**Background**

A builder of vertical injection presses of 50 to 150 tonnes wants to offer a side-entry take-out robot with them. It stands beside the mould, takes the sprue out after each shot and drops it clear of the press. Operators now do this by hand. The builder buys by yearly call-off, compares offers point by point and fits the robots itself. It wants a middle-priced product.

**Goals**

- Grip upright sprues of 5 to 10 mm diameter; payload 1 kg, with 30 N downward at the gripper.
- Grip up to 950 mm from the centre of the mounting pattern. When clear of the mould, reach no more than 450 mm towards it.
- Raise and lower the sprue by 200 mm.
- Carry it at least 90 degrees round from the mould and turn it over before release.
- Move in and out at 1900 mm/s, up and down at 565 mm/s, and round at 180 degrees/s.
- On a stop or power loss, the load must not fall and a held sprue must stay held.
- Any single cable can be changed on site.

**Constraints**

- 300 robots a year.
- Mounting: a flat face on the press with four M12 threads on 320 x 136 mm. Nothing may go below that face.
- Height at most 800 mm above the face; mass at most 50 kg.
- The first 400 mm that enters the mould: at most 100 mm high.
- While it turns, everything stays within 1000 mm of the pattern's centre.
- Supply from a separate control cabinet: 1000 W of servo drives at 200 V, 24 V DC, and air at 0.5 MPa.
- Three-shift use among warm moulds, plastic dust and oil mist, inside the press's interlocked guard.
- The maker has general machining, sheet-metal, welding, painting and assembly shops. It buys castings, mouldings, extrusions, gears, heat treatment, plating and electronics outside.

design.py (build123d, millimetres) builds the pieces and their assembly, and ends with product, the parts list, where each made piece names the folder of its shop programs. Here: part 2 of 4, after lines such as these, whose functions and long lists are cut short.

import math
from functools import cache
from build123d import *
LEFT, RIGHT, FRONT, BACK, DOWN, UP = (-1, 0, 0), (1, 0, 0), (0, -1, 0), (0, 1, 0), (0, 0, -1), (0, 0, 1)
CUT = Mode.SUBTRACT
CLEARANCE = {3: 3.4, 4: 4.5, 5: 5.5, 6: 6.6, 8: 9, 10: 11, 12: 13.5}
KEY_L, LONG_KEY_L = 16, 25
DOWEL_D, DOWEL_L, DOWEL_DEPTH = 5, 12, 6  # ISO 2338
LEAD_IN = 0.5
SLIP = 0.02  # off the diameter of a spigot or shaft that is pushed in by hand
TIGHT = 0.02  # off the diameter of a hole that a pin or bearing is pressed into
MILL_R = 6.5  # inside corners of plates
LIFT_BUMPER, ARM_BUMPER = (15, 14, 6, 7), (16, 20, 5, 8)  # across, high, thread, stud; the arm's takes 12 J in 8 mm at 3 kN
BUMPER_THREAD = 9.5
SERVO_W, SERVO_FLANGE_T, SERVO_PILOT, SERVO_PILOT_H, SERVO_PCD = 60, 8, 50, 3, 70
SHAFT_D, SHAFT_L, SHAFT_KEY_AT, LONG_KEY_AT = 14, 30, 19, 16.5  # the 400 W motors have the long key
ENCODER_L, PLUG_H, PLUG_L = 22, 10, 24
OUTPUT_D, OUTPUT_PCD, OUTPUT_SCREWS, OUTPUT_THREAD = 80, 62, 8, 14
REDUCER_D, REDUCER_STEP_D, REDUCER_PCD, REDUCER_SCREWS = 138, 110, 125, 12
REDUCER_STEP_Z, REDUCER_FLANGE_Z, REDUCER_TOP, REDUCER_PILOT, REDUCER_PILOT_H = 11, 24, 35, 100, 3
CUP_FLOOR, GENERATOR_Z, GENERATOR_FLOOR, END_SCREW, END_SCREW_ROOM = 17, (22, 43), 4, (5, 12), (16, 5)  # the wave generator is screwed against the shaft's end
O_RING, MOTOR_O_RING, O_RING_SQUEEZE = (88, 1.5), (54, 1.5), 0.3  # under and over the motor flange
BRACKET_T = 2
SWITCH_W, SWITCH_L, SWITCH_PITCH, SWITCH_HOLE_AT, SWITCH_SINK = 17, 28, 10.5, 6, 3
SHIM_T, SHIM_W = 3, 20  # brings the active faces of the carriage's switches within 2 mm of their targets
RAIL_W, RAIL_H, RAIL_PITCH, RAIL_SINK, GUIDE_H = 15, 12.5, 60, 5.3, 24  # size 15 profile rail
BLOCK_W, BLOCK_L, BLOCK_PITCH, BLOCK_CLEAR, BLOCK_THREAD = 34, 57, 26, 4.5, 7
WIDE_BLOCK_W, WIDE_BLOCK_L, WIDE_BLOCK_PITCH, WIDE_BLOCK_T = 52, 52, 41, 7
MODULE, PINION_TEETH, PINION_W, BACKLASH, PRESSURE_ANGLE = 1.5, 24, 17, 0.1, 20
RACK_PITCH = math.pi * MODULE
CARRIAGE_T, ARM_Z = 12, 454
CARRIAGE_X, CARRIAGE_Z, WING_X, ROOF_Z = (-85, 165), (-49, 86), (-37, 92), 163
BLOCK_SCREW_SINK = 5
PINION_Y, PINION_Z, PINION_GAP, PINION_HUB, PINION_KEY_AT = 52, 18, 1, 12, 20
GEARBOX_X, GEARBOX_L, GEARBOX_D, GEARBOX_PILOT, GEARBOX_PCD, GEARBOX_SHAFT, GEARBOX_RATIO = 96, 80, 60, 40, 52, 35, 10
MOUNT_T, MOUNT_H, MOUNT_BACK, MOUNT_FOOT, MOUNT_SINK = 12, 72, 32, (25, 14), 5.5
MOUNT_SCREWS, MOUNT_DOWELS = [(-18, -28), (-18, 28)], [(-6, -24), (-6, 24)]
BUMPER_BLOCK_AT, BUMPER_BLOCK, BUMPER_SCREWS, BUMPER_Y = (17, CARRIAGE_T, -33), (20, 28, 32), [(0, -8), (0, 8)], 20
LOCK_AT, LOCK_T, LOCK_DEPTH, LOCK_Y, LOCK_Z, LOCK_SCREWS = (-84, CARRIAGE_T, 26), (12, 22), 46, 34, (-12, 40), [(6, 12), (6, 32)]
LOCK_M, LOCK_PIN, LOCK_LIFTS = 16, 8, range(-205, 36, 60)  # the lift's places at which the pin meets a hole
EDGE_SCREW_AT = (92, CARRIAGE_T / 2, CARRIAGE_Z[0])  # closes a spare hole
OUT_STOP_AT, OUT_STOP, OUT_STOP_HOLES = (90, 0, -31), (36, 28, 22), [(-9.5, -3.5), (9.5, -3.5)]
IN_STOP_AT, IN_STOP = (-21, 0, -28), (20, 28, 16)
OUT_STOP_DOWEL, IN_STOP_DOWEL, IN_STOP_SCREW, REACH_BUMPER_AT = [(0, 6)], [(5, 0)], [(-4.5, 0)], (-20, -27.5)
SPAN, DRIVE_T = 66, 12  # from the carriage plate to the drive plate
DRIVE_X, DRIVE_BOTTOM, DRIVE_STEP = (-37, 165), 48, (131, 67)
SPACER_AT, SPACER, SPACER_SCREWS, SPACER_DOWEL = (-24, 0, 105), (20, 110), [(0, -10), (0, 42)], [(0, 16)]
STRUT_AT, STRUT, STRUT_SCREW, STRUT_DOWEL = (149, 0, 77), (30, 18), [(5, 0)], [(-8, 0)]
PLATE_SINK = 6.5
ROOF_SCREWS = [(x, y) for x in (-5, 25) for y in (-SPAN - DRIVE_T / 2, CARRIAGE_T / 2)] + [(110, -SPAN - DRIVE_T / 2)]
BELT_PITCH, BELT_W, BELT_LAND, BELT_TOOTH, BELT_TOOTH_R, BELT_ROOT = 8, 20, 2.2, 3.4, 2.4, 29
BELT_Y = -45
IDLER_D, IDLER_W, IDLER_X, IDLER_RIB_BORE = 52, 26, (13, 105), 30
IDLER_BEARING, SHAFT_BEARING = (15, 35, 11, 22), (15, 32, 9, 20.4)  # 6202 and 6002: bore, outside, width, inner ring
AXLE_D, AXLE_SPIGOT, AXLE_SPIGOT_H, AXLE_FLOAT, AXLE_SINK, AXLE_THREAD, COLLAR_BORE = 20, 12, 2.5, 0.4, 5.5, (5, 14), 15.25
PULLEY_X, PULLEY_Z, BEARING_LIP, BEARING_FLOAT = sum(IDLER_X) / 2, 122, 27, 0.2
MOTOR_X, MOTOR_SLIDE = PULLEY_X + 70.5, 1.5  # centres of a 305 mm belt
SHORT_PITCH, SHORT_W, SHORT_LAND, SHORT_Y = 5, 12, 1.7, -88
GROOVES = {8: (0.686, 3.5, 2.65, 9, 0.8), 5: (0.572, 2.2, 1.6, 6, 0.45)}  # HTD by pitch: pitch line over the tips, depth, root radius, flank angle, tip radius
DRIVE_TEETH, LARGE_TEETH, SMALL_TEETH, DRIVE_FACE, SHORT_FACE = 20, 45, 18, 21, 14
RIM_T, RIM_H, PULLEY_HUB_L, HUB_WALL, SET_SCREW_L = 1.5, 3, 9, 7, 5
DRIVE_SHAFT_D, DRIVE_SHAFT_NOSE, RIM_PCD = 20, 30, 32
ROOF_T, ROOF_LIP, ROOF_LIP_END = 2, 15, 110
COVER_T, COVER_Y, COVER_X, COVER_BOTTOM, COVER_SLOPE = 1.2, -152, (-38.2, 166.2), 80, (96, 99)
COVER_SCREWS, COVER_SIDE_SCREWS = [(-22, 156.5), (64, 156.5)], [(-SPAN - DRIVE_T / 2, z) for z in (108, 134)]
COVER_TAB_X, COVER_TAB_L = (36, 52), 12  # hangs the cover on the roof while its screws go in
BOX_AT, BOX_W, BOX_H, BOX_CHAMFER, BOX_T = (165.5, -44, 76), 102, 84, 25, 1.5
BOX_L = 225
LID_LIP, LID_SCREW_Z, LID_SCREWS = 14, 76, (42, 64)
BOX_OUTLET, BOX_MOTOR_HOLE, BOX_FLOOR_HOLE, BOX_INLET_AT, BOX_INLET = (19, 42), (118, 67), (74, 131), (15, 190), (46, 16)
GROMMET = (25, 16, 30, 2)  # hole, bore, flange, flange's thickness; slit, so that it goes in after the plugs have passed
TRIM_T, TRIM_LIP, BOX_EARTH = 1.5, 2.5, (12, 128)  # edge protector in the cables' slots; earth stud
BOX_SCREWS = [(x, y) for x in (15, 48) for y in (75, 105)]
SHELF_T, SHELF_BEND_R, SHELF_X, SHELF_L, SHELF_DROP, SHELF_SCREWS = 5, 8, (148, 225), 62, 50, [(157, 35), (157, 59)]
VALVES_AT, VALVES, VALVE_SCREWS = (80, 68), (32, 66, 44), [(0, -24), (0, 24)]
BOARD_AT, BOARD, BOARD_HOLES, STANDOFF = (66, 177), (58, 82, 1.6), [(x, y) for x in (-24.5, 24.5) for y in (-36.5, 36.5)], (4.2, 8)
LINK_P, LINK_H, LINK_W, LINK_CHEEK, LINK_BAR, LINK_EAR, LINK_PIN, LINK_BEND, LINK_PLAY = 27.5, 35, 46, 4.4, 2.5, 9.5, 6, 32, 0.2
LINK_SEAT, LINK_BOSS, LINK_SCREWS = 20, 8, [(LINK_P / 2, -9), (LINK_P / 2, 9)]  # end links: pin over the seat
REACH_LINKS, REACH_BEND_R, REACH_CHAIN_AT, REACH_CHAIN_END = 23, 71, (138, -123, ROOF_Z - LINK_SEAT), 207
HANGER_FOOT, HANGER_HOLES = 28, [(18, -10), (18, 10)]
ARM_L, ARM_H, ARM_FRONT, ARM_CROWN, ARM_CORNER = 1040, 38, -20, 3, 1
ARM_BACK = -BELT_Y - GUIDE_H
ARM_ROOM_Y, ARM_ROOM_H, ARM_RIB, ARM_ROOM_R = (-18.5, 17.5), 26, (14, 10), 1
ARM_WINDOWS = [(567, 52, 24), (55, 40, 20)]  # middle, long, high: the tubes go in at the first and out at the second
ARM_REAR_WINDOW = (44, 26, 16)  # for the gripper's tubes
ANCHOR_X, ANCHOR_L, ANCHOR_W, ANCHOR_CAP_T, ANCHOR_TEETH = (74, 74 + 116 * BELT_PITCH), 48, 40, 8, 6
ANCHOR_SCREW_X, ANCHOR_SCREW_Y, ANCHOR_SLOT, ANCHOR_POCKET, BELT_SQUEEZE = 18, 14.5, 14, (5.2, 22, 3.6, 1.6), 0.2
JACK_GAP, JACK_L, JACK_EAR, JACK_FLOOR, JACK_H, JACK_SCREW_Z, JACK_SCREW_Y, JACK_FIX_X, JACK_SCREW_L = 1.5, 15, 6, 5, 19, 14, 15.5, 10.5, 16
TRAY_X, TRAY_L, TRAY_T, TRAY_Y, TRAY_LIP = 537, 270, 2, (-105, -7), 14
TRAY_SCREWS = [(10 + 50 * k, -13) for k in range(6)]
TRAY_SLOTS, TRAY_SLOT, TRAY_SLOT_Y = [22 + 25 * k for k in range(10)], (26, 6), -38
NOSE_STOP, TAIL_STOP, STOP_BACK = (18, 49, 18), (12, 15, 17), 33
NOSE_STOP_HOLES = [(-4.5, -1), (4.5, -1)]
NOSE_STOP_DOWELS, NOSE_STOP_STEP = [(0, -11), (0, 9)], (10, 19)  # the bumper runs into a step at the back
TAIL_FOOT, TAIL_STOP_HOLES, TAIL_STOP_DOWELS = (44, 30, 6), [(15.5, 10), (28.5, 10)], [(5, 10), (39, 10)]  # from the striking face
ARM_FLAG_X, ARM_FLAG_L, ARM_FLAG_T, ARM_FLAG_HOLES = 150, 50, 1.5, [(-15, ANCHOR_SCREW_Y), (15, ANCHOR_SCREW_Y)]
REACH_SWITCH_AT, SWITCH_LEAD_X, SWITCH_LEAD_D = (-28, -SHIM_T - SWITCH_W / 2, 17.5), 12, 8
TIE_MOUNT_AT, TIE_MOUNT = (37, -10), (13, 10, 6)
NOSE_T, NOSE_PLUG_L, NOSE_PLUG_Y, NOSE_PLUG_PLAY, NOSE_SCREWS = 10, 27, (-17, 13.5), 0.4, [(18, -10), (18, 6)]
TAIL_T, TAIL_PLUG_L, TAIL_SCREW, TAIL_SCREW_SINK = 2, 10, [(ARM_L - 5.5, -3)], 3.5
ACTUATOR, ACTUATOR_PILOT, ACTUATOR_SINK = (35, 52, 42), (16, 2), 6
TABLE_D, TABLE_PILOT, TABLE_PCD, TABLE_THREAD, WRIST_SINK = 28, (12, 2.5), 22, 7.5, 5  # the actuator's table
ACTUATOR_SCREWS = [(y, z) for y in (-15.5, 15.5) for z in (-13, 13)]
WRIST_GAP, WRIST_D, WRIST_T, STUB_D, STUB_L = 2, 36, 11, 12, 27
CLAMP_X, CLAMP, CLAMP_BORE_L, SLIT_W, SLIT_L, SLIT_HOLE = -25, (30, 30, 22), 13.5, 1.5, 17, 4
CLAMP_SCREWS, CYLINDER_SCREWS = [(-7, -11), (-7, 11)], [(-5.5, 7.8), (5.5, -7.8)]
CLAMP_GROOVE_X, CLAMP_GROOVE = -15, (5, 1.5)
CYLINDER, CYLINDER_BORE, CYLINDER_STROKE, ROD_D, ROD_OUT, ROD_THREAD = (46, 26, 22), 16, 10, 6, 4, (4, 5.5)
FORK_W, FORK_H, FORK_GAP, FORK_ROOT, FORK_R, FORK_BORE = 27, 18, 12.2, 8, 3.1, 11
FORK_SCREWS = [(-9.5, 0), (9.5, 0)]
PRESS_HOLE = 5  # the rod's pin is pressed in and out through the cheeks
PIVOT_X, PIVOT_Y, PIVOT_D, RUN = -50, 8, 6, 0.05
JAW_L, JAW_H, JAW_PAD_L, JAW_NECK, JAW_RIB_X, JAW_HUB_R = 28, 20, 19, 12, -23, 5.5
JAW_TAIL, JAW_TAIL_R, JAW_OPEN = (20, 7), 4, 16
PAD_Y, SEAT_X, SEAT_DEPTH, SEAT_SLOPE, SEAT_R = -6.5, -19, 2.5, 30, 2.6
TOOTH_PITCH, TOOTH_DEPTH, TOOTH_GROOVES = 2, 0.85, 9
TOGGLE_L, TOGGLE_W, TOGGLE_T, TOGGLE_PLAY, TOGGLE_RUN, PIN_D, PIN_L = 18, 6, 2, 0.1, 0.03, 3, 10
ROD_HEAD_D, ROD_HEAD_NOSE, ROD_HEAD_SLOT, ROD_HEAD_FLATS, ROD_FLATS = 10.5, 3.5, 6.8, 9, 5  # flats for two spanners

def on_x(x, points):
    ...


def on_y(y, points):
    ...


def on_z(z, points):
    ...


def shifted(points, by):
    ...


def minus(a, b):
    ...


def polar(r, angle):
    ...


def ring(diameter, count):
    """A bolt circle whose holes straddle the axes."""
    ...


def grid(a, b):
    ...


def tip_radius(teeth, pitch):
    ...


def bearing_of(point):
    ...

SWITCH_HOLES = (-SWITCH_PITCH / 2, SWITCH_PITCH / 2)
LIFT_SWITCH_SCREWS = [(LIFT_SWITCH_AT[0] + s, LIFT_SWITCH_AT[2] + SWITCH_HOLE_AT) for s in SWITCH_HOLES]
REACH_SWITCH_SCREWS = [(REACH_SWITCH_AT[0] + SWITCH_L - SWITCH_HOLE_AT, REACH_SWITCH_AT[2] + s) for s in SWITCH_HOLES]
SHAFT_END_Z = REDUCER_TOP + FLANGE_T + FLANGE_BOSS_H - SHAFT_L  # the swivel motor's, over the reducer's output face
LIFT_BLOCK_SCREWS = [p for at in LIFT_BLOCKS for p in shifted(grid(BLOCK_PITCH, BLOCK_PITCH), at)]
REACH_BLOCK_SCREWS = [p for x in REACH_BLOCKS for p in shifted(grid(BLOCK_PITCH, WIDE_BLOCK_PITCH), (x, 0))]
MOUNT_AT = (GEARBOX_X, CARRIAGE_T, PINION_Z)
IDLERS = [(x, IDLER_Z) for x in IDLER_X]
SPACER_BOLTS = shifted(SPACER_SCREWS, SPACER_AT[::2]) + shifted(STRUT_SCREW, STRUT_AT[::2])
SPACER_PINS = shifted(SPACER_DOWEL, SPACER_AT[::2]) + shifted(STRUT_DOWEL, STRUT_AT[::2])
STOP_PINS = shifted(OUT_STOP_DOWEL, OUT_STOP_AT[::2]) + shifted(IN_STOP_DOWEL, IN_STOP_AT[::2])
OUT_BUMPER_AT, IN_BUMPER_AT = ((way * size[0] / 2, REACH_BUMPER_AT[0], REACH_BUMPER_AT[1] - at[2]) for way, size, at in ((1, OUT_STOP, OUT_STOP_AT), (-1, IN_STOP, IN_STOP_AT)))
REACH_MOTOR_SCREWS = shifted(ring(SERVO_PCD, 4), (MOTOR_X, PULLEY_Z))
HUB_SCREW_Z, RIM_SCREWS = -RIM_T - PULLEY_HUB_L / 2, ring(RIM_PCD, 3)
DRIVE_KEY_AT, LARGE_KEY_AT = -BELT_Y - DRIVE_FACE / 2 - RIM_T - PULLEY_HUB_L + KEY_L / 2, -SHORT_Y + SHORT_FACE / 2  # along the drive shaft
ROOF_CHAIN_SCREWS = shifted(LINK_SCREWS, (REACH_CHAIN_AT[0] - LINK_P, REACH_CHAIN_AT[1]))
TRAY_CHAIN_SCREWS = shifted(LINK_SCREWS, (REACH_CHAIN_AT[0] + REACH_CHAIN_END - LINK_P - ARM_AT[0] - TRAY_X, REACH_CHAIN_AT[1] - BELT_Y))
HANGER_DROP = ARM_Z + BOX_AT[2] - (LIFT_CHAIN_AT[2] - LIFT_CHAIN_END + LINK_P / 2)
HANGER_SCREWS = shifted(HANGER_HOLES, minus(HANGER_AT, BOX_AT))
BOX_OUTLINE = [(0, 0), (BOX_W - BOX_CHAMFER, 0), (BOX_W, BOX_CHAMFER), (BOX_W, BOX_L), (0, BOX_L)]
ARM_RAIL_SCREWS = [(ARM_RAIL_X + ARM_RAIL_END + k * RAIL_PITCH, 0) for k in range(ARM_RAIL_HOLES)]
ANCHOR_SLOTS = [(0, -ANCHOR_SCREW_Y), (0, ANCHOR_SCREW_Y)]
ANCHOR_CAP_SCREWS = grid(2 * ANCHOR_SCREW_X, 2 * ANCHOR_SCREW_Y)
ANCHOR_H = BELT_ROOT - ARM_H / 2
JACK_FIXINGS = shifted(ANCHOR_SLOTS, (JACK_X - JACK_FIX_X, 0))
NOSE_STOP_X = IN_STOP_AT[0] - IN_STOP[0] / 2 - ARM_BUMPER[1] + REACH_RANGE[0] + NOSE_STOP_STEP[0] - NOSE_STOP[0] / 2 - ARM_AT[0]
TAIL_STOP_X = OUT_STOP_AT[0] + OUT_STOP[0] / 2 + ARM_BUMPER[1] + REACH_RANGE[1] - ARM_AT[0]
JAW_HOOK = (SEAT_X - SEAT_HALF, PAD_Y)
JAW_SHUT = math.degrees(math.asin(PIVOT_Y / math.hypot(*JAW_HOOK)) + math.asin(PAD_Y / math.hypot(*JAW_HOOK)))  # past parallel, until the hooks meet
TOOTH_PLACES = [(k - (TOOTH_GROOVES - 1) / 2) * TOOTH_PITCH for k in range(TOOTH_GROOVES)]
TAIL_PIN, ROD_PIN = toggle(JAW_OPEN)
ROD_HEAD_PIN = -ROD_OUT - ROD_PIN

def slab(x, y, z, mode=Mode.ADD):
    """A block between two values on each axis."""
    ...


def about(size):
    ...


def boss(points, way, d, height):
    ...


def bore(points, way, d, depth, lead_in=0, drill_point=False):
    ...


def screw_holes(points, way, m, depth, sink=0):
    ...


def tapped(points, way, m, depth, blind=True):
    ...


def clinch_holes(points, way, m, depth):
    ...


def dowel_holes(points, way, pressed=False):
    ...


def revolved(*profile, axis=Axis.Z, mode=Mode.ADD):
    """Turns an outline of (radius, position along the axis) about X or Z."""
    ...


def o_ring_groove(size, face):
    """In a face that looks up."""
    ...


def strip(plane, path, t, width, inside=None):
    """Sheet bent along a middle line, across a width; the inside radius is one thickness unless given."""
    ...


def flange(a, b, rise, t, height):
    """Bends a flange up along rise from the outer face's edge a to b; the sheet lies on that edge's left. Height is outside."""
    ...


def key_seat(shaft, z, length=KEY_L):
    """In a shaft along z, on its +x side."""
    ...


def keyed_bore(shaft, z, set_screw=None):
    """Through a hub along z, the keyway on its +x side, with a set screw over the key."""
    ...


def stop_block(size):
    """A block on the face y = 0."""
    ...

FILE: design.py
# ---- Carriage
def make_carriage_plate():
    (left, right), (bottom, top), t = CARRIAGE_X, CARRIAGE_Z, CARRIAGE_T
    with BuildPart() as plate:
        with BuildSketch(Plane.XZ) as outline:
            Polygon((left, bottom), (right, bottom), (right, top), (WING_X[1], top), (WING_X[1], ROOF_Z), (WING_X[0], ROOF_Z), (WING_X[0], top), (left, top), align=None)
            corners = outline.vertices()
            fillet([v for v in corners if v.Y == top and v.X in WING_X], MILL_R)
            chamfer([v for v in outline.vertices() if v.X in CARRIAGE_X], 2)
        extrude(amount=-t)
        screw_holes(on_y(0, LIFT_BLOCK_SCREWS), FRONT, 4, t, BLOCK_SCREW_SINK)
        tapped(on_y(0, REACH_BLOCK_SCREWS), FRONT, 4, t, blind=False)
        tapped(on_y(0, shifted(OUT_STOP_HOLES, OUT_STOP_AT[::2])), FRONT, 6, t, blind=False)
        tapped(on_y(0, LIFT_SWITCH_SCREWS + REACH_SWITCH_SCREWS), FRONT, 3, t, blind=False)
        screw_holes(on_y(0, shifted(MOUNT_SCREWS, MOUNT_AT[::2]) + shifted(BUMPER_SCREWS, BUMPER_BLOCK_AT[::2]) + shifted(LOCK_SCREWS, LOCK_AT[::2])), FRONT, 6, t)
        screw_holes(on_y(0, SHELF_SCREWS), FRONT, 5, t, AXLE_SINK)
        screw_holes(on_y(t, SPACER_BOLTS + shifted(IN_STOP_SCREW, IN_STOP_AT[::2])), BACK, 6, t, PLATE_SINK)
        screw_holes(on_y(t, IDLERS), BACK, 5, t, AXLE_SINK)
        bore(on_y(0, IDLERS), FRONT, AXLE_SPIGOT, AXLE_SPIGOT_H + 0.5, 0.3)
        dowel_holes(on_y(0, SPACER_PINS + STOP_PINS), FRONT, pressed=True)
        bore(on_y(0, shifted(MOUNT_DOWELS, MOUNT_AT[::2])), FRONT, DOWEL_D - TIGHT, t, 0.3)
        bore([(PULLEY_X, 0, PULLEY_Z)], FRONT, SHAFT_BEARING[1], SHAFT_BEARING[2], LEAD_IN)
        bore([(PULLEY_X, 0, PULLEY_Z)], FRONT, BEARING_LIP, t)
        tapped(on_z(ROOF_Z, [p for p in ROOF_SCREWS if p[1] > 0]), UP, 4, 9.5)
        tapped([EDGE_SCREW_AT], DOWN, 4, 7.5)
        bore([(SWITCH_LEAD_X, 0, REACH_SWITCH_AT[2])], FRONT, SWITCH_LEAD_D, t)
    return plate.part


def make_drive_plate():
    """Origin: on the face toward the carriage plate."""
    (left, right), (step_x, step_z), t = DRIVE_X, DRIVE_STEP, DRIVE_T
    with BuildPart() as plate:
        with BuildSketch(Plane.XZ) as outline:
            Polygon((left, DRIVE_BOTTOM), (step_x, DRIVE_BOTTOM), (step_x, step_z), (right, step_z), (right, ROOF_Z), (left, ROOF_Z), align=None)
            fillet([v for v in outline.vertices() if (v.X, v.Y) == DRIVE_STEP], 4.5)
            chamfer(outline.vertices().group_by(Axis.Y)[0], 1)
            with Locations((MOTOR_X, PULLEY_Z)):
                SlotCenterToCenter(MOTOR_SLIDE, SERVO_PILOT + 0.1, mode=CUT)  # the motor is drawn along it to tighten the belt
        extrude(amount=t)
        screw_holes(on_y(-t, SPACER_BOLTS), FRONT, 6, t, PLATE_SINK)
        screw_holes(on_y(-t, IDLERS), FRONT, 5, t, AXLE_SINK)
        dowel_holes(on_y(0, SPACER_PINS), BACK)
        tapped(on_y(0, REACH_MOTOR_SCREWS), BACK, 4, t, blind=False)
        bore([(PULLEY_X, 0, PULLEY_Z)], BACK, SHAFT_BEARING[1], SHAFT_BEARING[2] + BEARING_FLOAT, LEAD_IN)
        bore([(PULLEY_X, 0, PULLEY_Z)], BACK, BEARING_LIP, t)
        tapped([(x, -t / 2, ROOF_Z) for x, y in ROOF_SCREWS if y < 0], UP, 4, 9.5)
        for x, way in zip(DRIVE_X, (LEFT, RIGHT)):
            tapped([(x, -t / 2, z) for _, z in COVER_SIDE_SCREWS], way, 4, 8.5)
    return plate.part


def spacer_block(size, screws, dowels):
    with BuildPart() as block:
        slab(about(size[0]), (-SPAN, 0), about(size[1]))
        for y, way in ((0, BACK), (-SPAN, FRONT)):
            tapped(on_y(y, screws), way, 6, 12.5)
            dowel_holes(on_y(y, dowels), way, pressed=way == FRONT)
    return block.part


def make_spacer():
    return spacer_block(SPACER, SPACER_SCREWS, SPACER_DOWEL)


def make_strut():
    return spacer_block(STRUT, STRUT_SCREW, STRUT_DOWEL)


def make_gearbox_mount():
    """Origin: where the gearbox's face meets the back of the carriage plate, at the height of the pinion."""
    axis = PINION_Y - CARRIAGE_T
    with BuildPart() as mount:
        slab((-MOUNT_T, 0), (0, axis + MOUNT_BACK), about(MOUNT_H))
        chamfer(mount.edges().filter_by(Axis.X).group_by(Axis.Y)[-1], 10)
        slab((-MOUNT_FOOT[0], 0), (0, MOUNT_FOOT[1]), about(MOUNT_H))
        bore([(0, axis, 0)], RIGHT, GEARBOX_PILOT, MOUNT_T, LEAD_IN)
        bore(on_x(-MOUNT_T, shifted(ring(GEARBOX_PCD, 4), (axis, 0))), LEFT, CLEARANCE[5], MOUNT_T)
        bore(on_x(-MOUNT_T, shifted(ring(GEARBOX_PCD, 4), (axis, 0))), LEFT, 9, MOUNT_SINK)
        tapped(on_y(0, MOUNT_SCREWS), FRONT, 6, MOUNT_FOOT[1], blind=False)
        dowel_holes(on_y(0, MOUNT_DOWELS), FRONT)
    return mount.part


def make_pinion():
    pitch, pressure = MODULE * PINION_TEETH / 2, math.radians(PRESSURE_ANGLE)
    base, root, tip = pitch * math.cos(pressure), pitch - 1.25 * MODULE, pitch + MODULE

    def half_angle(r):
        roll = math.acos(base / max(r, base))
        return math.degrees((RACK_PITCH / 2 - BACKLASH) / (2 * pitch) + math.tan(pressure) - pressure - math.tan(roll) + roll)

    radii = [base + (tip - base) * k / 4 for k in range(5)]
    with BuildPart() as pinion:
        with BuildSketch(mode=Mode.PRIVATE) as tooth:
            with BuildLine():
                for side in (-1, 1):
                    Spline(*[polar(r, side * half_angle(r)) for r in radii])
                    Polyline((0, 0), polar(base, side * half_angle(base)))
                RadiusArc(polar(tip, half_angle(tip)), polar(tip, -half_angle(tip)), tip)
            make_face()
        with BuildSketch():
            Circle(root)
            with PolarLocations(0, PINION_TEETH):
                add(tooth.sketch)
        extrude(amount=PINION_W)
        boss([(0, 0, PINION_W)], UP, SHAFT_D + 2 * HUB_WALL, PINION_HUB)
        keyed_bore(SHAFT_D, (0, PINION_W + PINION_HUB), PINION_W + 5)
    return pinion.part


def make_bumper_block():
    width, depth, height = BUMPER_BLOCK
    with BuildPart() as block:
        slab(about(width), (0, depth), about(height))
        tapped(on_y(0, BUMPER_SCREWS), FRONT, 6, 10)
        for way in (UP, DOWN):
            tapped([(0, BUMPER_Y, way[2] * height / 2)], way, LIFT_BUMPER[2], 9)
    return block.part


def make_lock_bracket():
    """Origin: where its outer face meets the back of the carriage plate, at the height of the plunger."""
    foot, thick = LOCK_T
    with BuildPart() as bracket:
        slab((0, foot), (0, LOCK_DEPTH), LOCK_Z)
        slab((0, thick), (2 * LOCK_Y - LOCK_DEPTH, LOCK_DEPTH), (LOCK_Z[0], -LOCK_Z[0]))
        tapped([(0, LOCK_Y, 0)], LEFT, LOCK_M, thick, blind=False)
        tapped(on_y(0, LOCK_SCREWS), FRONT, 6, 14)
    return bracket.part


def make_switch_shim():
    with BuildPart() as shim:
        slab(about(SHIM_W), (0, SHIM_T), (0, SWITCH_L))
        fillet(shim.edges().filter_by(Axis.Y), 2)
        screw_holes([(x, 0, SWITCH_HOLE_AT) for x in SWITCH_HOLES], FRONT, 3, SHIM_T)
    return shim.part


def make_out_stop():
    with BuildPart() as block:
        stop_block(OUT_STOP)
        screw_holes(on_y(-OUT_STOP[1], OUT_STOP_HOLES), FRONT, 6, OUT_STOP[1])
        dowel_holes(on_y(0, OUT_STOP_DOWEL), BACK)
        tapped([OUT_BUMPER_AT], RIGHT, ARM_BUMPER[2], BUMPER_THREAD)
    return block.part


def make_in_stop():
    with BuildPart() as block:
        stop_block(IN_STOP)
        tapped(on_y(0, IN_STOP_SCREW), BACK, 6, 12.5)
        dowel_holes(on_y(0, IN_STOP_DOWEL), BACK)
        tapped([IN_BUMPER_AT], LEFT, ARM_BUMPER[2], BUMPER_THREAD)
    return block.part


def make_idler():
    r, (_, outside, width, _) = IDLER_D / 2, IDLER_BEARING
    with BuildPart() as idler:
        revolved((0, 0), (r - 1, 0), (r, 1), (r, IDLER_W - 1), (r - 1, IDLER_W), (0, IDLER_W))
        bore([(0, 0, 0)], DOWN, IDLER_RIB_BORE, IDLER_W)
        for z, way in ((0, DOWN), (IDLER_W, UP)):
            bore([(0, 0, z)], way, outside - TIGHT, width, LEAD_IN)
    return idler.part


def make_idler_axle():
    """Origin: at the shoulder that bears on the carriage plate."""
    spigot, seat, shoulder = (AXLE_SPIGOT - SLIP) / 2, (IDLER_BEARING[0] - SLIP) / 2, -BELT_Y - IDLER_W / 2
    with BuildPart() as axle:
        revolved((0, -AXLE_SPIGOT_H), (spigot - LEAD_IN, -AXLE_SPIGOT_H), (spigot, LEAD_IN - AXLE_SPIGOT_H), (spigot, 0), (AXLE_D / 2, 0), (AXLE_D / 2, shoulder),
                 (seat, shoulder), (seat, SPAN - LEAD_IN), (seat - LEAD_IN, SPAN), (0, SPAN))
        tapped([(0, 0, -AXLE_SPIGOT_H)], DOWN, *AXLE_THREAD)
        tapped([(0, 0, SPAN)], UP, *AXLE_THREAD)
    return axle.part


def axle_collar(length):
    with BuildPart() as collar:
        boss([(0, 0, 0)], UP, AXLE_D, length)
        bore([(0, 0, length)], UP, COLLAR_BORE, length)
    return collar.part


def make_idler_sleeve():
    return axle_collar(SPAN + BELT_Y - IDLER_W / 2 - AXLE_FLOAT)


def make_idler_spacer():
    return axle_collar(IDLER_W - 2 * IDLER_BEARING[2])


def make_drive_shaft():
    """Origin: at the shoulder that bears on the rear bearing."""
    body, seat, nose, width = (DRIVE_SHAFT_D - SLIP) / 2, SHAFT_BEARING[0] / 2 + 0.005, (SHAFT_D - SLIP) / 2, SHAFT_BEARING[2]
    end = SPAN + width + DRIVE_SHAFT_NOSE
    with BuildPart() as shaft:
        revolved((0, -width), (seat - LEAD_IN, -width), (seat, LEAD_IN - width), (seat, 0), (body - LEAD_IN, 0), (body, LEAD_IN), (body, SPAN - LEAD_IN), (body - LEAD_IN, SPAN),
                 (seat, SPAN), (seat, SPAN + width), (nose, SPAN + width + 1), (nose, end - LEAD_IN), (nose - LEAD_IN, end), (0, end))
        key_seat(DRIVE_SHAFT_D, DRIVE_KEY_AT)
        key_seat(SHAFT_D, LARGE_KEY_AT)
    return shaft.part


def groove_radius(teeth, pitch):
    """Of the circle through the centres of the grooves' roots."""
    _, deep, root, _, _ = GROOVES[pitch]
    return tip_radius(teeth, pitch) - deep + root


def htd_outline(teeth, pitch):
    """Each groove has a round root and two flanks that flare out to rounded tips."""
    (_, deep, root, flank, tip), outside = GROOVES[pitch], tip_radius(teeth, pitch)
    centre = Vector(groove_radius(teeth, pitch), 0)
    with BuildSketch(mode=Mode.PRIVATE) as groove:
        with BuildLine():
            feet = [centre + Vector(*polar(root, side * (90 + flank))) for side in (-1, 1)]
            mouth = [foot + Vector(*polar(deep, side * flank)) for foot, side in zip(feet, (-1, 1))]
            ThreePointArc(feet[0], centre - Vector(root, 0), feet[1])
            Polyline(feet[0], *mouth, feet[1])
        make_face()
    with BuildSketch(mode=Mode.PRIVATE) as outline:
        Circle(outside)
        with PolarLocations(0, teeth, start_angle=180 / teeth):
            add(groove.sketch, mode=CUT)
        fillet([v for v in outline.vertices() if math.isclose(math.hypot(v.X, v.Y), outside) and abs(v.Y) > 0.01], tip)
    return outline.sketch


def rim_diameter(teeth, pitch):
    return 2 * round(tip_radius(teeth, pitch) + RIM_H)


def pulley(teeth, pitch, face, shaft, rim_screws=()):
    """An HTD pulley: teeth from z = 0 up, and below them a rim and the hub."""
    with BuildPart() as wheel:
        extrude(htd_outline(teeth, pitch), face, dir=UP)
        boss([(0, 0, 0)], DOWN, rim_diameter(teeth, pitch), RIM_T)
        boss([(0, 0, -RIM_T)], DOWN, shaft + 2 * HUB_WALL, PULLEY_HUB_L)
        keyed_bore(shaft, (-RIM_T - PULLEY_HUB_L, face), HUB_SCREW_Z)
        if rim_screws:
            tapped(on_z(face, rim_screws), UP, 3, 6.5)
    return wheel.part


def make_drive_pulley():
    return pulley(DRIVE_TEETH, BELT_PITCH, DRIVE_FACE, DRIVE_SHAFT_D, RIM_SCREWS)


def make_pulley_rim():
    with BuildPart() as rim:
        boss([(0, 0, 0)], UP, rim_diameter(DRIVE_TEETH, BELT_PITCH), RIM_T)
        bore([(0, 0, RIM_T)], UP, DRIVE_SHAFT_D + 0.3, RIM_T)
        screw_holes(on_z(RIM_T, RIM_SCREWS), UP, 3, RIM_T)
    return rim.part


def make_large_pulley():
    return pulley(LARGE_TEETH, SHORT_PITCH, SHORT_FACE, SHAFT_D)


def make_motor_pulley():
    return pulley(SMALL_TEETH, SHORT_PITCH, SHORT_FACE, SHAFT_D)


def make_roof():
    """Origin: under the sheet, over the carriage's origin."""
    t, left, right, front = ROOF_T, COVER_X[0] + COVER_T + 2, COVER_X[1] - COVER_T - 2, COVER_Y + COVER_T + 2 * ROOF_T
    with BuildPart() as roof:
        slab((left, right), (front, CARRIAGE_T), (0, t))
        slab((ROOF_LIP_END, ROOF_LIP_END + 2 * t), (front, front + t), (0, t), CUT)
        flange((ROOF_LIP_END, front, t), (left, front, t), DOWN, t, ROOF_LIP)
        screw_holes(on_z(t, ROOF_SCREWS + ROOF_CHAIN_SCREWS), UP, 4, t)
        clinch_holes(shifted(on_y(COVER_Y + COVER_T, COVER_SCREWS), (0, 0, -ROOF_Z)), FRONT, 4, t)
    return roof.part


def make_drive_cover():
    """Origin: on its face, in front of the carriage's origin."""
    t, top, (slope_x, slope_z) = COVER_T, ROOF_Z + ROOF_T, COVER_SLOPE
    left, right, bottom, gap = COVER_X[0] + 2 * t, COVER_X[1] - 2 * t, COVER_BOTTOM + 2 * t, 0.3
    depth, chain_y = -COVER_Y - SPAN, REACH_CHAIN_AT[1] - COVER_Y
    with BuildPart() as cover:
        with BuildSketch(Plane.XZ):
            Polygon((left, bottom), (slope_x, bottom), (right, slope_z), (right, top), (left, top), align=None)
        extrude(amount=-t)
        flange((left, 0, bottom + gap), (left, 0, top), BACK, t, depth)
        flange((slope_x, 0, bottom), (left + gap, 0, bottom), BACK, t, depth - DRIVE_T - gap)
        flange((right, 0, top), (right, 0, slope_z), BACK, t, depth)
        flange((COVER_TAB_X[0], 0, top), (COVER_TAB_X[1], 0, top), BACK, t, COVER_TAB_L)
        slab((right, COVER_X[1]), (chain_y - LINK_W / 2 - 0.6, chain_y + LINK_W / 2 + 2), (ROOF_Z - LINK_H - 15, top), CUT)  # the chain's way out
        screw_holes(on_y(0, COVER_SCREWS), FRONT, 4, t)
        for x, way in zip(COVER_X, (LEFT, RIGHT)):
            screw_holes(on_x(x, shifted(COVER_SIDE_SCREWS, (-COVER_Y, 0))), way, 4, t)
    return cover.part


def make_junction_box():
    t = BOX_T
    with BuildPart() as box:
        with BuildSketch() as floor:
            Polygon(*BOX_OUTLINE, align=None)
            offset(amount=-2 * t, kind=Kind.INTERSECTION)
        corners = [tuple(floor.vertices().sort_by_distance(p)[0]) for p in BOX_OUTLINE]
        extrude(amount=t)
        for a, b in zip(corners, corners[1:] + corners[:1]):
            gap = (Vector(b) - Vector(a)).normalized() * 0.2
            flange(Vector(a) + gap, Vector(b) - gap, UP, t, BOX_H - t if math.isclose(a[1], b[1]) else BOX_H)  # the ends stay under the lid's bends
        bore(on_y(0, [BOX_OUTLET]), FRONT, GROMMET[0], t)
        bore(on_x(0, [BOX_MOTOR_HOLE]), LEFT, GROMMET[0], t)
        bore(on_z(0, [BOX_FLOOR_HOLE]), DOWN, GROMMET[0], t)
        with BuildSketch(), Locations(BOX_INLET_AT):
            SlotOverall(*BOX_INLET, rotation=90)
        extrude(amount=t, mode=CUT)
        screw_holes(on_z(0, BOX_SCREWS + HANGER_SCREWS + shifted(VALVE_SCREWS, VALVES_AT) + [BOX_EARTH]), DOWN, 4, t)
        bore(on_z(0, shifted(BOARD_HOLES, BOARD_AT)), DOWN, STANDOFF[0], t)
        for y, way in ((0, FRONT), (BOX_L, BACK)):
            clinch_holes([(x, y, LID_SCREW_Z) for x in LID_SCREWS], way, 3, t)
    return box.part


def make_junction_lid():
    """Origin: under the sheet, over the box's origin."""
    t, lip = BOX_T, BOX_W - BOX_CHAMFER - BOX_T
    with BuildPart() as lid:
        with BuildSketch():
            Polygon((0, t), (lip + 2 * t, t), (BOX_W, BOX_CHAMFER), (BOX_W, BOX_L - t), (0, BOX_L - t), align=None)
        extrude(amount=t)
        flange((lip, t, t), (0, t, t), DOWN, t, LID_LIP)
        flange((0, BOX_L - t, t), (BOX_W, BOX_L - t, t), DOWN, t, LID_LIP)
        for y, way in ((-t, FRONT), (BOX_L + t, BACK)):
            screw_holes([(x, y, LID_SCREW_Z - BOX_H) for x in LID_SCREWS], way, 3, t)
    return lid.part


def make_box_shelf():
    """Origin: the carriage's."""
    t, top = SHELF_T, BOX_AT[2]
    with BuildPart() as shelf:
        middle = Plane.YZ.offset(sum(SHELF_X) / 2)
        strip(middle, [(CARRIAGE_T + t / 2, top - SHELF_DROP), (CARRIAGE_T + t / 2, top - t / 2), (CARRIAGE_T + SHELF_L, top - t / 2)], t, SHELF_X[1] - SHELF_X[0], SHELF_BEND_R)
        tapped(on_y(CARRIAGE_T, SHELF_SCREWS), FRONT, 5, t, blind=False)
        tapped(shifted(on_z(0, BOX_SCREWS), BOX_AT), UP, 4, t, blind=False)
    return shelf.part


def make_chain_hanger():
    t = BRACKET_T
    with BuildPart() as hanger:
        strip(Plane.XZ, [(HANGER_FOOT, -t / 2), (t / 2, -t / 2), (t / 2, -HANGER_DROP - 9)], t, LINK_W)
        clinch_holes(on_z(0, HANGER_HOLES), UP, 4, t)
        screw_holes([(t, y, -HANGER_DROP) for _, y in LINK_SCREWS], RIGHT, 4, t)
    return hanger.part


def make_io_board():
    with BuildPart() as board:
        with BuildSketch():
            Rectangle(*BOARD[:2])
            with Locations(*BOARD_HOLES):
                Circle(1.6, mode=CUT)
        extrude(amount=BOARD[2])
    return board.part


# ---- Arm
def arm_outline():
    h = ARM_H / 2
    with BuildSketch(Plane.YZ, mode=Mode.PRIVATE) as outline:
        with BuildLine():
            Polyline((ARM_FRONT, h), (ARM_BACK, h), (ARM_BACK, -h), (ARM_FRONT, -h))
            ThreePointArc((ARM_FRONT, -h), (ARM_FRONT - ARM_CROWN, 0), (ARM_FRONT, h))
        make_face()
        fillet(outline.vertices(), ARM_CORNER)
    return outline.sketch


def arm_section():
    with BuildSketch(mode=Mode.PRIVATE) as room:
        with Locations((sum(ARM_ROOM_Y) / 2, 0)):
            Rectangle(ARM_ROOM_Y[1] - ARM_ROOM_Y[0], ARM_ROOM_H)
        with Locations((ARM_BACK, 0)):
            Rectangle(2 * (ARM_BACK - ARM_RIB[0]), ARM_RIB[1], mode=CUT)  # takes the rail's screws
        fillet(room.vertices(), ARM_ROOM_R)
    with BuildSketch(Plane.YZ, mode=Mode.PRIVATE) as section:
        add(Plane.YZ.to_local_coords(arm_outline()))
        add(room.sketch, mode=CUT)
    return section.sketch


def make_arm_beam():
    h, wall = ARM_H / 2, (ARM_H - ARM_ROOM_H) / 2
    on_top = [p for x in ANCHOR_X for p in shifted(ANCHOR_SLOTS, (x, 0))] + JACK_FIXINGS + shifted(ARM_FLAG_HOLES, (ARM_FLAG_X, 0)) + [TIE_MOUNT_AT]
    below = shifted(TRAY_SCREWS, (TRAY_X, 0)) + shifted(NOSE_STOP_HOLES, (NOSE_STOP_X, 0)) + shifted(TAIL_STOP_HOLES, (TAIL_STOP_X, 0))
    with BuildPart() as beam:
        extrude(arm_section(), ARM_L, dir=RIGHT)
        tapped(on_y(ARM_BACK, ARM_RAIL_SCREWS), BACK, 4, ARM_BACK - ARM_RIB[0], blind=False)
        tapped(on_z(h, on_top), UP, 4, wall, blind=False)
        tapped(on_z(-h, below), DOWN, 4, wall, blind=False)
        bore(on_z(-h, shifted(NOSE_STOP_DOWELS, (NOSE_STOP_X, 0)) + shifted(TAIL_STOP_DOWELS, (TAIL_STOP_X, 0))), DOWN, DOWEL_D + SLIP, wall, 0.3)
        screw_holes(on_z(h, NOSE_SCREWS), UP, 4, wall)
        screw_holes(on_z(-h, TAIL_SCREW), DOWN, 3, wall, TAIL_SCREW_SINK)
        with BuildSketch(Plane.XZ.offset(-ARM_ROOM_Y[0])):
            for x, length, height in ARM_WINDOWS:
                with Locations((x, 0)):
                    SlotOverall(length, height)
        extrude(amount=2 * ARM_CROWN, mode=CUT)
        with BuildSketch(Plane.XZ.offset(-ARM_BACK)), Locations((ARM_REAR_WINDOW[0], 0)):
            SlotOverall(*ARM_REAR_WINDOW[1:])
        extrude(amount=ARM_BACK - ARM_RIB[0], mode=CUT)
    return beam.part


def arm_plug(length):
    """Fits between the beam's walls; it runs along x from 0."""
    with BuildSketch(Plane.YZ, mode=Mode.PRIVATE) as section:
        with Locations((sum(NOSE_PLUG_Y) / 2, 0)):
            RectangleRounded(NOSE_PLUG_Y[1] - NOSE_PLUG_Y[0], ARM_ROOM_H - NOSE_PLUG_PLAY, 2)
    extrude(Pos(0, 0, NOSE_PLUG_PLAY / 2 * math.copysign(1, length)) * section.sketch, length)


def make_nose_block():
    top = ARM_ROOM_H / 2
    with BuildPart() as block:
        extrude(arm_outline(), NOSE_T, dir=LEFT)
        arm_plug(NOSE_PLUG_L)
        bore([(-NOSE_T, 0, 0)], LEFT, ACTUATOR_PILOT[0], ACTUATOR_PILOT[1] + 0.5, LEAD_IN)
        tapped(on_x(-NOSE_T, ACTUATOR_SCREWS), LEFT, 4, 7.2)
        tapped(on_z(top, NOSE_SCREWS), UP, 4, 11.5)
    return block.part


def make_tail_cap():
    with BuildPart() as cap:
        extrude(arm_outline(), TAIL_T, dir=RIGHT)
        arm_plug(-TAIL_PLUG_L)
        tapped(on_z(-ARM_ROOM_H / 2, shifted(TAIL_SCREW, (-ARM_L, 0))), DOWN, 3, 9)
    return cap.part


def make_belt_anchor():
    across, along, deep, corner = ANCHOR_POCKET
    with BuildPart() as anchor:
        with BuildSketch():
            Rectangle(ANCHOR_L, ANCHOR_W)
            with Locations(*ANCHOR_SLOTS):
                SlotOverall(ANCHOR_SLOT, CLEARANCE[4], mode=CUT)
        extrude(amount=ANCHOR_H)
        with BuildSketch(Plane.XY.offset(ANCHOR_H)), GridLocations(BELT_PITCH, 0, ANCHOR_TEETH, 1):
            RectangleRounded(across, along, corner)
        extrude(amount=-deep, mode=CUT)
        tapped(on_z(ANCHOR_H, ANCHOR_CAP_SCREWS), UP, 4, ANCHOR_H, blind=False)
    return anchor.part

def make_anchor_cap():
    with BuildPart() as cap:
        with BuildSketch():
            Rectangle(ANCHOR_L, ANCHOR_W)
            with Locations(*ANCHOR_SLOTS):
                SlotOverall(ANCHOR_SLOT, CLEARANCE[4], mode=CUT)
        extrude(amount=ANCHOR_CAP_T)
        slab(about(ANCHOR_L), about(BELT_W + 1), (0, BELT_LAND - BELT_SQUEEZE), CUT)
        screw_holes(on_z(ANCHOR_CAP_T, ANCHOR_CAP_SCREWS), UP, 4, ANCHOR_CAP_T)
    return cap.part


def make_jack_block():
    """Origin: on the arm, at the face toward the anchor."""
    with BuildPart() as block:
        slab((0, JACK_L), about(ANCHOR_W), (0, JACK_FLOOR))
        slab((0, JACK_EAR), about(ANCHOR_W), (0, JACK_H))
        slab((0, JACK_EAR), about(BELT_W + 2), (JACK_FLOOR, JACK_H), CUT)
        screw_holes(on_z(JACK_FLOOR, shifted(ANCHOR_SLOTS, (JACK_FIX_X, 0))), UP, 4, JACK_FLOOR)
        tapped([(0, side * JACK_SCREW_Y, JACK_SCREW_Z) for side in (-1, 1)], LEFT, 4, JACK_EAR, blind=False)
    return block.part


def make_chain_tray():
    """Origin: on the arm's underside, at the tray's inner end."""
    t, (front, back) = TRAY_T, TRAY_Y
    with BuildPart() as tray:
        slab((0, TRAY_L), (front + 2 * t, back), (-t, 0))
        flange((0, front + 2 * t, -t), (TRAY_L, front + 2 * t, -t), UP, t, TRAY_LIP)
        with BuildSketch(), Locations(*[(x, TRAY_SLOT_Y) for x in TRAY_SLOTS]):
            SlotOverall(*TRAY_SLOT, rotation=90)
        extrude(amount=-t, mode=CUT)
        screw_holes(on_z(0, TRAY_SCREWS + TRAY_CHAIN_SCREWS), UP, 4, t)
    return tray.part


def make_nose_stop():
    """Origin: on the arm's underside, in the middle of its length."""
    length, depth, high = NOSE_STOP
    with BuildPart() as block:
        slab(about(length), (STOP_BACK - depth, STOP_BACK), (-high, 0))
        slab((length / 2 - NOSE_STOP_STEP[0], length / 2), (STOP_BACK - NOSE_STOP_STEP[1], STOP_BACK), (-high, 0), CUT)
        screw_holes(on_z(-high, NOSE_STOP_HOLES), DOWN, 4, high)
        dowel_holes(on_z(0, NOSE_STOP_DOWELS), UP, pressed=True)
    return block.part


def make_tail_stop():
    """Origin: on the arm's underside, at the striking face."""
    with BuildPart() as block:
        for length, depth, high in (TAIL_FOOT, TAIL_STOP):
            slab((0, length), (STOP_BACK - depth, STOP_BACK), (-high, 0))
        screw_holes(on_z(-TAIL_FOOT[2], TAIL_STOP_HOLES), DOWN, 4, TAIL_FOOT[2])
        bore(on_z(0, TAIL_STOP_DOWELS), UP, DOWEL_D - TIGHT, TAIL_FOOT[2], 0.3)
    return block.part


def make_arm_flag():
    t = ARM_FLAG_T
    with BuildPart() as flag:
        strip(Plane.YZ, [(6, t / 2), (ARM_BACK + 0.75 * t + 0.5, t / 2), (ARM_BACK + 0.75 * t + 0.5, -9)], t, ARM_FLAG_L)
        screw_holes(on_z(t, ARM_FLAG_HOLES), UP, 4, t)
    return flag.part


# ---- Wrist and gripper
def make_wrist_flange():
    stub, r, end, pilot, high = (STUB_D - SLIP) / 2, WRIST_D / 2, -WRIST_T - STUB_L, (TABLE_PILOT[0] - SLIP) / 2, TABLE_PILOT[1]
    with BuildPart() as part:
        revolved((0, high), (pilot - LEAD_IN, high), (pilot, high - LEAD_IN), (pilot, 0), (r - 1, 0), (r, -1), (r, 2 - WRIST_T), (r - 2, -WRIST_T),
                 (stub, -WRIST_T), (stub, end + LEAD_IN), (stub - LEAD_IN, end), (0, end), axis=Axis.X)
        screw_holes(on_x(-WRIST_T, ring(TABLE_PCD, 4)), LEFT, 3, WRIST_T, WRIST_SINK)
    return part.part


def make_clamp_block():
    length, width, height = CLAMP
    with BuildPart() as block:
        slab((-length, 0), about(width), about(height))
        bore([(0, 0, 0)], RIGHT, STUB_D, CLAMP_BORE_L, LEAD_IN)
        screw_holes(on_x(0, CYLINDER_SCREWS), RIGHT, 3, length)
        screw_holes(on_z(-height / 2, CLAMP_SCREWS), DOWN, 3, height / 2)
        tapped(on_z(height / 2, CLAMP_SCREWS), UP, 3, height / 2, blind=False)
        bore([(-SLIT_L, -width / 2, 0)], FRONT, SLIT_HOLE + 0.2, width)
        slab((-SLIT_L, 0), about(width), about(SLIT_W), CUT)
        with BuildSketch(Plane.XZ.offset(width / 2)), Locations((CLAMP_GROOVE_X, height / 2)):
            SlotCenterToCenter(height, CLAMP_GROOVE[0], rotation=90)
        extrude(amount=-CLAMP_GROOVE[1], mode=CUT)
    return block.part


def make_gripper_fork():
    end = PIVOT_X - JAW_HUB_R
    with BuildPart() as fork:
        slab((end, 0), about(FORK_W), about(FORK_H))
        chamfer(fork.edges().filter_by(Axis.Z).group_by(Axis.X)[0], 3)
        with BuildSketch(Plane.XZ), Locations((end - FORK_ROOT, 0)):
            RectangleRounded(-2 * end, FORK_GAP, FORK_R)
        extrude(amount=FORK_W / 2, both=True, mode=CUT)
        bore([(0, 0, 0)], RIGHT, FORK_BORE, FORK_ROOT + FORK_R)
        screw_holes(on_x(0, FORK_SCREWS), RIGHT, 3, FORK_ROOT + FORK_R)
        bore([(PIVOT_X, side * PIVOT_Y, FORK_H / 2) for side in (-1, 1)], UP, 3.1, FORK_H)
        bore([(ROD_PIN, 0, FORK_H / 2)], UP, PRESS_HOLE, FORK_H)
    return fork.part


def jaw_outline():
    """The land in front of the hook lies flat on the other jaw's when both are shut."""
    tip, rise = (-JAW_L, PAD_Y + (JAW_L + JAW_HOOK[0]) * math.tan(math.radians(JAW_SHUT))), bearing_of(JAW_TAIL)
    heel, tail = (JAW_PAD_L - JAW_L, PAD_Y), [Vector(*JAW_TAIL) + Vector(*polar(JAW_TAIL_R, rise + a)) for a in (86, 0, -86)]
    hub = [polar(JAW_HUB_R, a) for a in (rise + 86, -85, rise - 86)]
    with BuildSketch(mode=Mode.PRIVATE) as outline:
        with BuildLine():
            Polyline(hub[1], heel, JAW_HOOK, tip, (-JAW_L, 0), (JAW_RIB_X, 0), hub[0], tail[0])
            ThreePointArc(*tail)
            Line(tail[2], hub[2])
            RadiusArc(hub[2], hub[1], JAW_HUB_R)
        make_face()
    return outline.sketch


def seat_line(deeper=0):
    """The V-seat's two flanks, run on into the open."""
    run, rise = polar(4 * SEAT_DEPTH, SEAT_SLOPE)
    return shifted([(-run, -rise), (0, 0), (run, -rise)], (SEAT_X, PAD_Y + SEAT_DEPTH + deeper))


def make_jaw():
    """Drawn with its pad parallel to the arm. Origin: on its pivot; it grips toward -y."""
    heel, flanks = JAW_PAD_L - JAW_L, seat_line(TOOTH_DEPTH)
    half = TOOTH_DEPTH / math.sqrt(1 - math.tan(math.radians(SEAT_SLOPE)) ** 2)  # of a groove whose walls stand at 45 degrees
    with BuildPart() as jaw:
        extrude(jaw_outline(), JAW_H / 2, both=True)
        for side in (-1, 1):
            slab((heel, 2 * JAW_L), about(JAW_L), (side * JAW_NECK / 2, side * JAW_H / 2), CUT)
            slab((-JAW_L, heel), (0, JAW_L), (side * JAW_NECK / 2, side * JAW_H / 2), CUT)  # leaves a rib down the pad's back
        slab((JAW_TAIL[0] - JAW_TAIL_R, 2 * JAW_L), about(JAW_L), (-TOGGLE_PLAY / 2, TOGGLE_T + 1.5 * TOGGLE_PLAY), CUT)
        with BuildSketch() as seat:
            Polygon(*seat_line()[::-1], align=None)
            fillet(seat.vertices().sort_by(Axis.Y)[-1], SEAT_R)
        extrude(amount=JAW_H / 2, both=True, mode=CUT)
        for z in TOOTH_PLACES:
            with BuildSketch(Plane((*flanks[1], z), x_dir=BACK, z_dir=RIGHT), mode=Mode.PRIVATE) as groove:
                Polygon((0, 0), (-TOOTH_DEPTH, half), (-TOOTH_DEPTH - 1, half), (-TOOTH_DEPTH - 1, -half), (-TOOTH_DEPTH, -half), align=None)
            for end in flanks[::2]:
                extrude(groove.sketch, math.dist(end, flanks[1]), dir=Vector(*minus(end, flanks[1])).normalized(), mode=CUT)
        bore([(0, 0, JAW_NECK / 2)], UP, PIVOT_D, JAW_NECK)
        bore([(*JAW_TAIL, JAW_NECK / 2)], UP, PIN_D - TIGHT, JAW_NECK)
    return jaw.part


def make_jaw_pivot():
    r = (PIVOT_D - RUN) / 2
    with BuildPart() as pivot:
        revolved((0, 0), (r - 0.3, 0), (r, 0.3), (r, FORK_GAP - 0.3), (r - 0.3, FORK_GAP), (0, FORK_GAP))
        tapped([(0, 0, FORK_GAP)], UP, 3, FORK_GAP, blind=False)
    return pivot.part


def make_toggle_link():
    with BuildPart() as link:
        with BuildSketch():
            with Locations((TOGGLE_L / 2, 0)):
                SlotCenterToCenter(TOGGLE_L, TOGGLE_W)
            with Locations((0, 0), (TOGGLE_L, 0)):
                Circle((PIN_D + TOGGLE_RUN) / 2, mode=CUT)
        extrude(amount=TOGGLE_T)
    return link.part


def make_rod_head():
    """Origin: at the rod's shoulder."""
    r, end = ROD_HEAD_D / 2, -ROD_HEAD_PIN - ROD_HEAD_NOSE
    with BuildPart() as head:
        revolved((0, 0), (r - LEAD_IN, 0), (r, -LEAD_IN), (r, end + LEAD_IN), (r - LEAD_IN, end), (0, end), axis=Axis.X)
        tapped([(0, 0, 0)], RIGHT, ROD_THREAD[0], -end - ROD_HEAD_SLOT, blind=False)
        for side in (-1, 1):
            slab((end, 0), (side * ROD_HEAD_FLATS / 2, side * r), about(ROD_HEAD_D), CUT)
        slab((end, end + ROD_HEAD_SLOT), about(ROD_HEAD_D), about(2 * (TOGGLE_T + TOGGLE_PLAY)), CUT)
        bore([(-ROD_HEAD_PIN, 0, r)], UP, PIN_D - TIGHT, ROD_HEAD_D)
    return head.part


# ---- Bought units
def make_reducer_housing():
    """Circular spline and outer ring of the crossed roller bearing. Origin: the output's face."""
    top, r = REDUCER_TOP + REDUCER_PILOT_H, OUTPUT_D / 2 + 0.1
    with BuildPart() as housing:
        revolved((r, 3), (REDUCER_STEP_D / 2, 3), (REDUCER_STEP_D / 2, REDUCER_STEP_Z), (REDUCER_D / 2 - 1, REDUCER_STEP_Z), (REDUCER_D / 2, REDUCER_STEP_Z + 1), (REDUCER_D / 2, REDUCER_TOP - 0.6),
                 (REDUCER_D / 2 - 0.6, REDUCER_TOP), (REDUCER_PILOT / 2, REDUCER_TOP), (REDUCER_PILOT / 2, top - LEAD_IN), (REDUCER_PILOT / 2 - LEAD_IN, top), (r + LEAD_IN, top), (r, top - LEAD_IN),
                 (r, 15.1), (r + 7, 15.1), (r + 7, 5.9), (r, 5.9))
        o_ring_groove(O_RING, top)
        screw_holes(on_z(REDUCER_TOP, ring(REDUCER_PCD, REDUCER_SCREWS)), UP, 6, REDUCER_FLANGE_Z)
    return housing.part


def make_reducer_output():
    """Output flange, inner ring and flexspline cup."""
    r = OUTPUT_D / 2
    with BuildPart() as output:
        revolved((0, 0), (r - LEAD_IN, 0), (r, LEAD_IN), (r, 6), (r + 7, 6), (r + 7, 15), (r, 15), (r, REDUCER_TOP), (r - 1, REDUCER_TOP), (r - 1, CUP_FLOOR), (0, CUP_FLOOR))
        bore([(0, 0, CUP_FLOOR)], UP, *END_SCREW_ROOM)
        bore(on_z(0, ring(OUTPUT_PCD, OUTPUT_SCREWS)), DOWN, 10, OUTPUT_THREAD)
    return output.part


def make_wave_generator():
    """Its bore has a floor, which one screw draws against the end of the motor's shaft."""
    r, hub, (low, top) = OUTPUT_D / 2 - 1.1, SHAFT_D / 2 + HUB_WALL, GENERATOR_Z
    with BuildPart() as generator:
        revolved((0, low), (r - LEAD_IN, low), (r, low + LEAD_IN), (r, REDUCER_TOP), (hub, REDUCER_TOP), (hub, top), (0, top))
        keyed_bore(SHAFT_D, GENERATOR_Z)
        boss([(0, 0, SHAFT_END_Z)], DOWN, 2 * hub, GENERATOR_FLOOR)
        screw_holes([(0, 0, SHAFT_END_Z)], UP, END_SCREW[0], GENERATOR_FLOOR)
    return generator.part


def servo_case(length):
    """Flange face at z = 0, shaft toward -z, plug on the +y side."""
    with BuildPart() as case:
        slab(about(SERVO_W), about(SERVO_W), (0, length - ENCODER_L))
        chamfer(case.edges().filter_by(Axis.Z), 1.5)
        with BuildSketch(Plane.XY.offset(SERVO_FLANGE_T)), Locations(*grid(SERVO_W, SERVO_W)):
            RectangleRounded(22, 22, 5.5)
        extrude(amount=length, mode=CUT)
        boss([(0, 0, length - ENCODER_L)], UP, SERVO_W - 4, ENCODER_L)
        chamfer(case.edges().group_by(Axis.Z)[-1], 2)
        boss([(0, 0, 0)], DOWN, SERVO_PILOT, SERVO_PILOT_H)
        slab(about(20), (SERVO_W / 2, SERVO_W / 2 + PLUG_H), (length - ENCODER_L - PLUG_L, length - ENCODER_L))
        screw_holes(on_z(0, ring(SERVO_PCD, 4)), DOWN, 5, SERVO_FLANGE_T)
        bore([(0, 0, -SERVO_PILOT_H)], DOWN, SHAFT_D + 0.1, length - 6)
        bore([(0, 0, 12)], DOWN, 31, length - ENCODER_L - 24)
    return case.part


def servo_rotor(length, key_at=LONG_KEY_AT, key_length=LONG_KEY_L):
    with BuildPart() as rotor:
        boss([(0, 0, -SHAFT_L)], UP, SHAFT_D, SHAFT_L + length - 10)
        chamfer(rotor.edges().group_by(Axis.Z)[0], LEAD_IN)
        boss([(0, 0, 12.1)], UP, 30, length - ENCODER_L - 24.2)
        key_seat(SHAFT_D, -key_at, key_length)
        bore([(0, 0, -SHAFT_L)], DOWN, *END_SCREW)  # tapped centre hole
    return rotor.part


def make_gearbox_case():
    """Output face at z = 0, output shaft toward -z."""
    with BuildPart() as case:
        boss([(0, 0, 0)], UP, GEARBOX_D, GEARBOX_L)
        slab(about(SERVO_W), about(SERVO_W), (GEARBOX_L - 28, GEARBOX_L))
        boss([(0, 0, 0)], DOWN, GEARBOX_PILOT, 3)
        bore([(0, 0, GEARBOX_L)], UP, SERVO_PILOT, SERVO_PILOT_H + 1, LEAD_IN)
        bore([(0, 0, GEARBOX_L)], UP, SHAFT_D + 2 * HUB_WALL + 0.2, 45)
        bore([(0, 0, 15)], DOWN, 42.2, 26)
        bore([(0, 0, 50)], DOWN, 40.2, 8)
        bore([(0, 0, -3)], DOWN, SHAFT_D + 0.1, 20)
        bore(on_z(0, ring(GEARBOX_PCD, 4)), DOWN, 5, 11)
        bore(on_z(GEARBOX_L, ring(SERVO_PCD, 4)), UP, 5, 11)
    return case.part


def make_gearbox_output():
    with BuildPart() as output:
        boss([(0, 0, -GEARBOX_SHAFT)], UP, SHAFT_D, GEARBOX_SHAFT + 16)
        chamfer(output.edges().group_by(Axis.Z)[0], LEAD_IN)
        boss([(0, 0, 15.1)], UP, 42, 25.8)  # planet carrier
        bore([(0, 0, 40.9)], UP, 8.2, 16)
        key_seat(SHAFT_D, -PINION_KEY_AT, LONG_KEY_L)
    return output.part


def make_gearbox_input():
    top = GEARBOX_L - SERVO_PILOT_H - 1
    with BuildPart() as hub:
        boss([(0, 0, top - 28)], UP, SHAFT_D + 2 * HUB_WALL, 28)
        boss([(0, 0, 50.1)], UP, 40, 7.8)  # its bearing
        keyed_bore(SHAFT_D, (top - 27, top))
        boss([(0, 0, 25)], UP, 8, top - 53)  # sun gear
    return hub.part


def rail_section(play=0):
    """Seat at y = 0, top toward -y."""
    w, waist = RAIL_W / 2 + play, RAIL_W / 2 - 2 + play
    half = [(w, 0), (w, -3.5 - play), (waist, -5.5 - play), (waist, -7 + play), (w, -9 + play), (w, 0.6 - RAIL_H - play), (w - 0.6, -RAIL_H - play)]
    with BuildSketch(mode=Mode.PRIVATE) as section:
        Polygon(*half, *[(-x, y) for x, y in reversed(half)], align=None)
    return section.sketch


def guide_rail(holes, end):
    with BuildPart() as rail:
        extrude(rail_section(), 2 * end + (holes - 1) * RAIL_PITCH, dir=UP)
        places = [(0, -RAIL_H, end + k * RAIL_PITCH) for k in range(holes)]
        bore(places, FRONT, CLEARANCE[4], RAIL_H)
        bore(places, FRONT, 7.5, RAIL_SINK)
    return rail.part


def guide_block(length, wide):
    """On the rail's origin, with its end caps and wipers."""
    steel = length - 15
    with BuildPart() as block:
        slab(about(BLOCK_W), (-GUIDE_H, -BLOCK_CLEAR), about(steel))
        slab(about(BLOCK_W - 1), (1 - GUIDE_H, -BLOCK_CLEAR), about(length))
        if wide:
            slab(about(WIDE_BLOCK_W), (-GUIDE_H, WIDE_BLOCK_T - GUIDE_H), about(steel))
            screw_holes(on_y(-GUIDE_H, grid(WIDE_BLOCK_PITCH, BLOCK_PITCH)), FRONT, 4, WIDE_BLOCK_T)
        else:
            bore(on_y(-GUIDE_H, grid(BLOCK_PITCH, BLOCK_PITCH)), FRONT, 4, BLOCK_THREAD)
            boss([(0, 6 - GUIDE_H, -length / 2)], DOWN, 6, 6)  # grease nipple
        extrude(rail_section(0.04), length / 2, both=True, mode=CUT)
    return block.part


def make_reach_belt():
    """The belt's run, which travels with the arm. Origin: the middle of the first anchor, at the roots of the teeth."""
    span, over = ANCHOR_X[1] - ANCHOR_X[0], (ANCHOR_TEETH - 1) * BELT_PITCH / 2
    with BuildPart() as belt:
        with BuildSketch(Plane.XZ):
            with Locations(*[(k * BELT_PITCH - over, 0) for k in range(span // BELT_PITCH + ANCHOR_TEETH)]):
                SlotOverall(2 * BELT_TOOTH, 2 * BELT_TOOTH_R, rotation=90)
            with Locations((span / 2, 0)):
                Rectangle(span + ANCHOR_L, 2 * BELT_TOOTH, align=(Align.CENTER, Align.MIN), mode=CUT)
                Rectangle(span + ANCHOR_L - 1, BELT_LAND, align=(Align.CENTER, Align.MIN))
        extrude(amount=BELT_W / 2, both=True)
    return belt.part
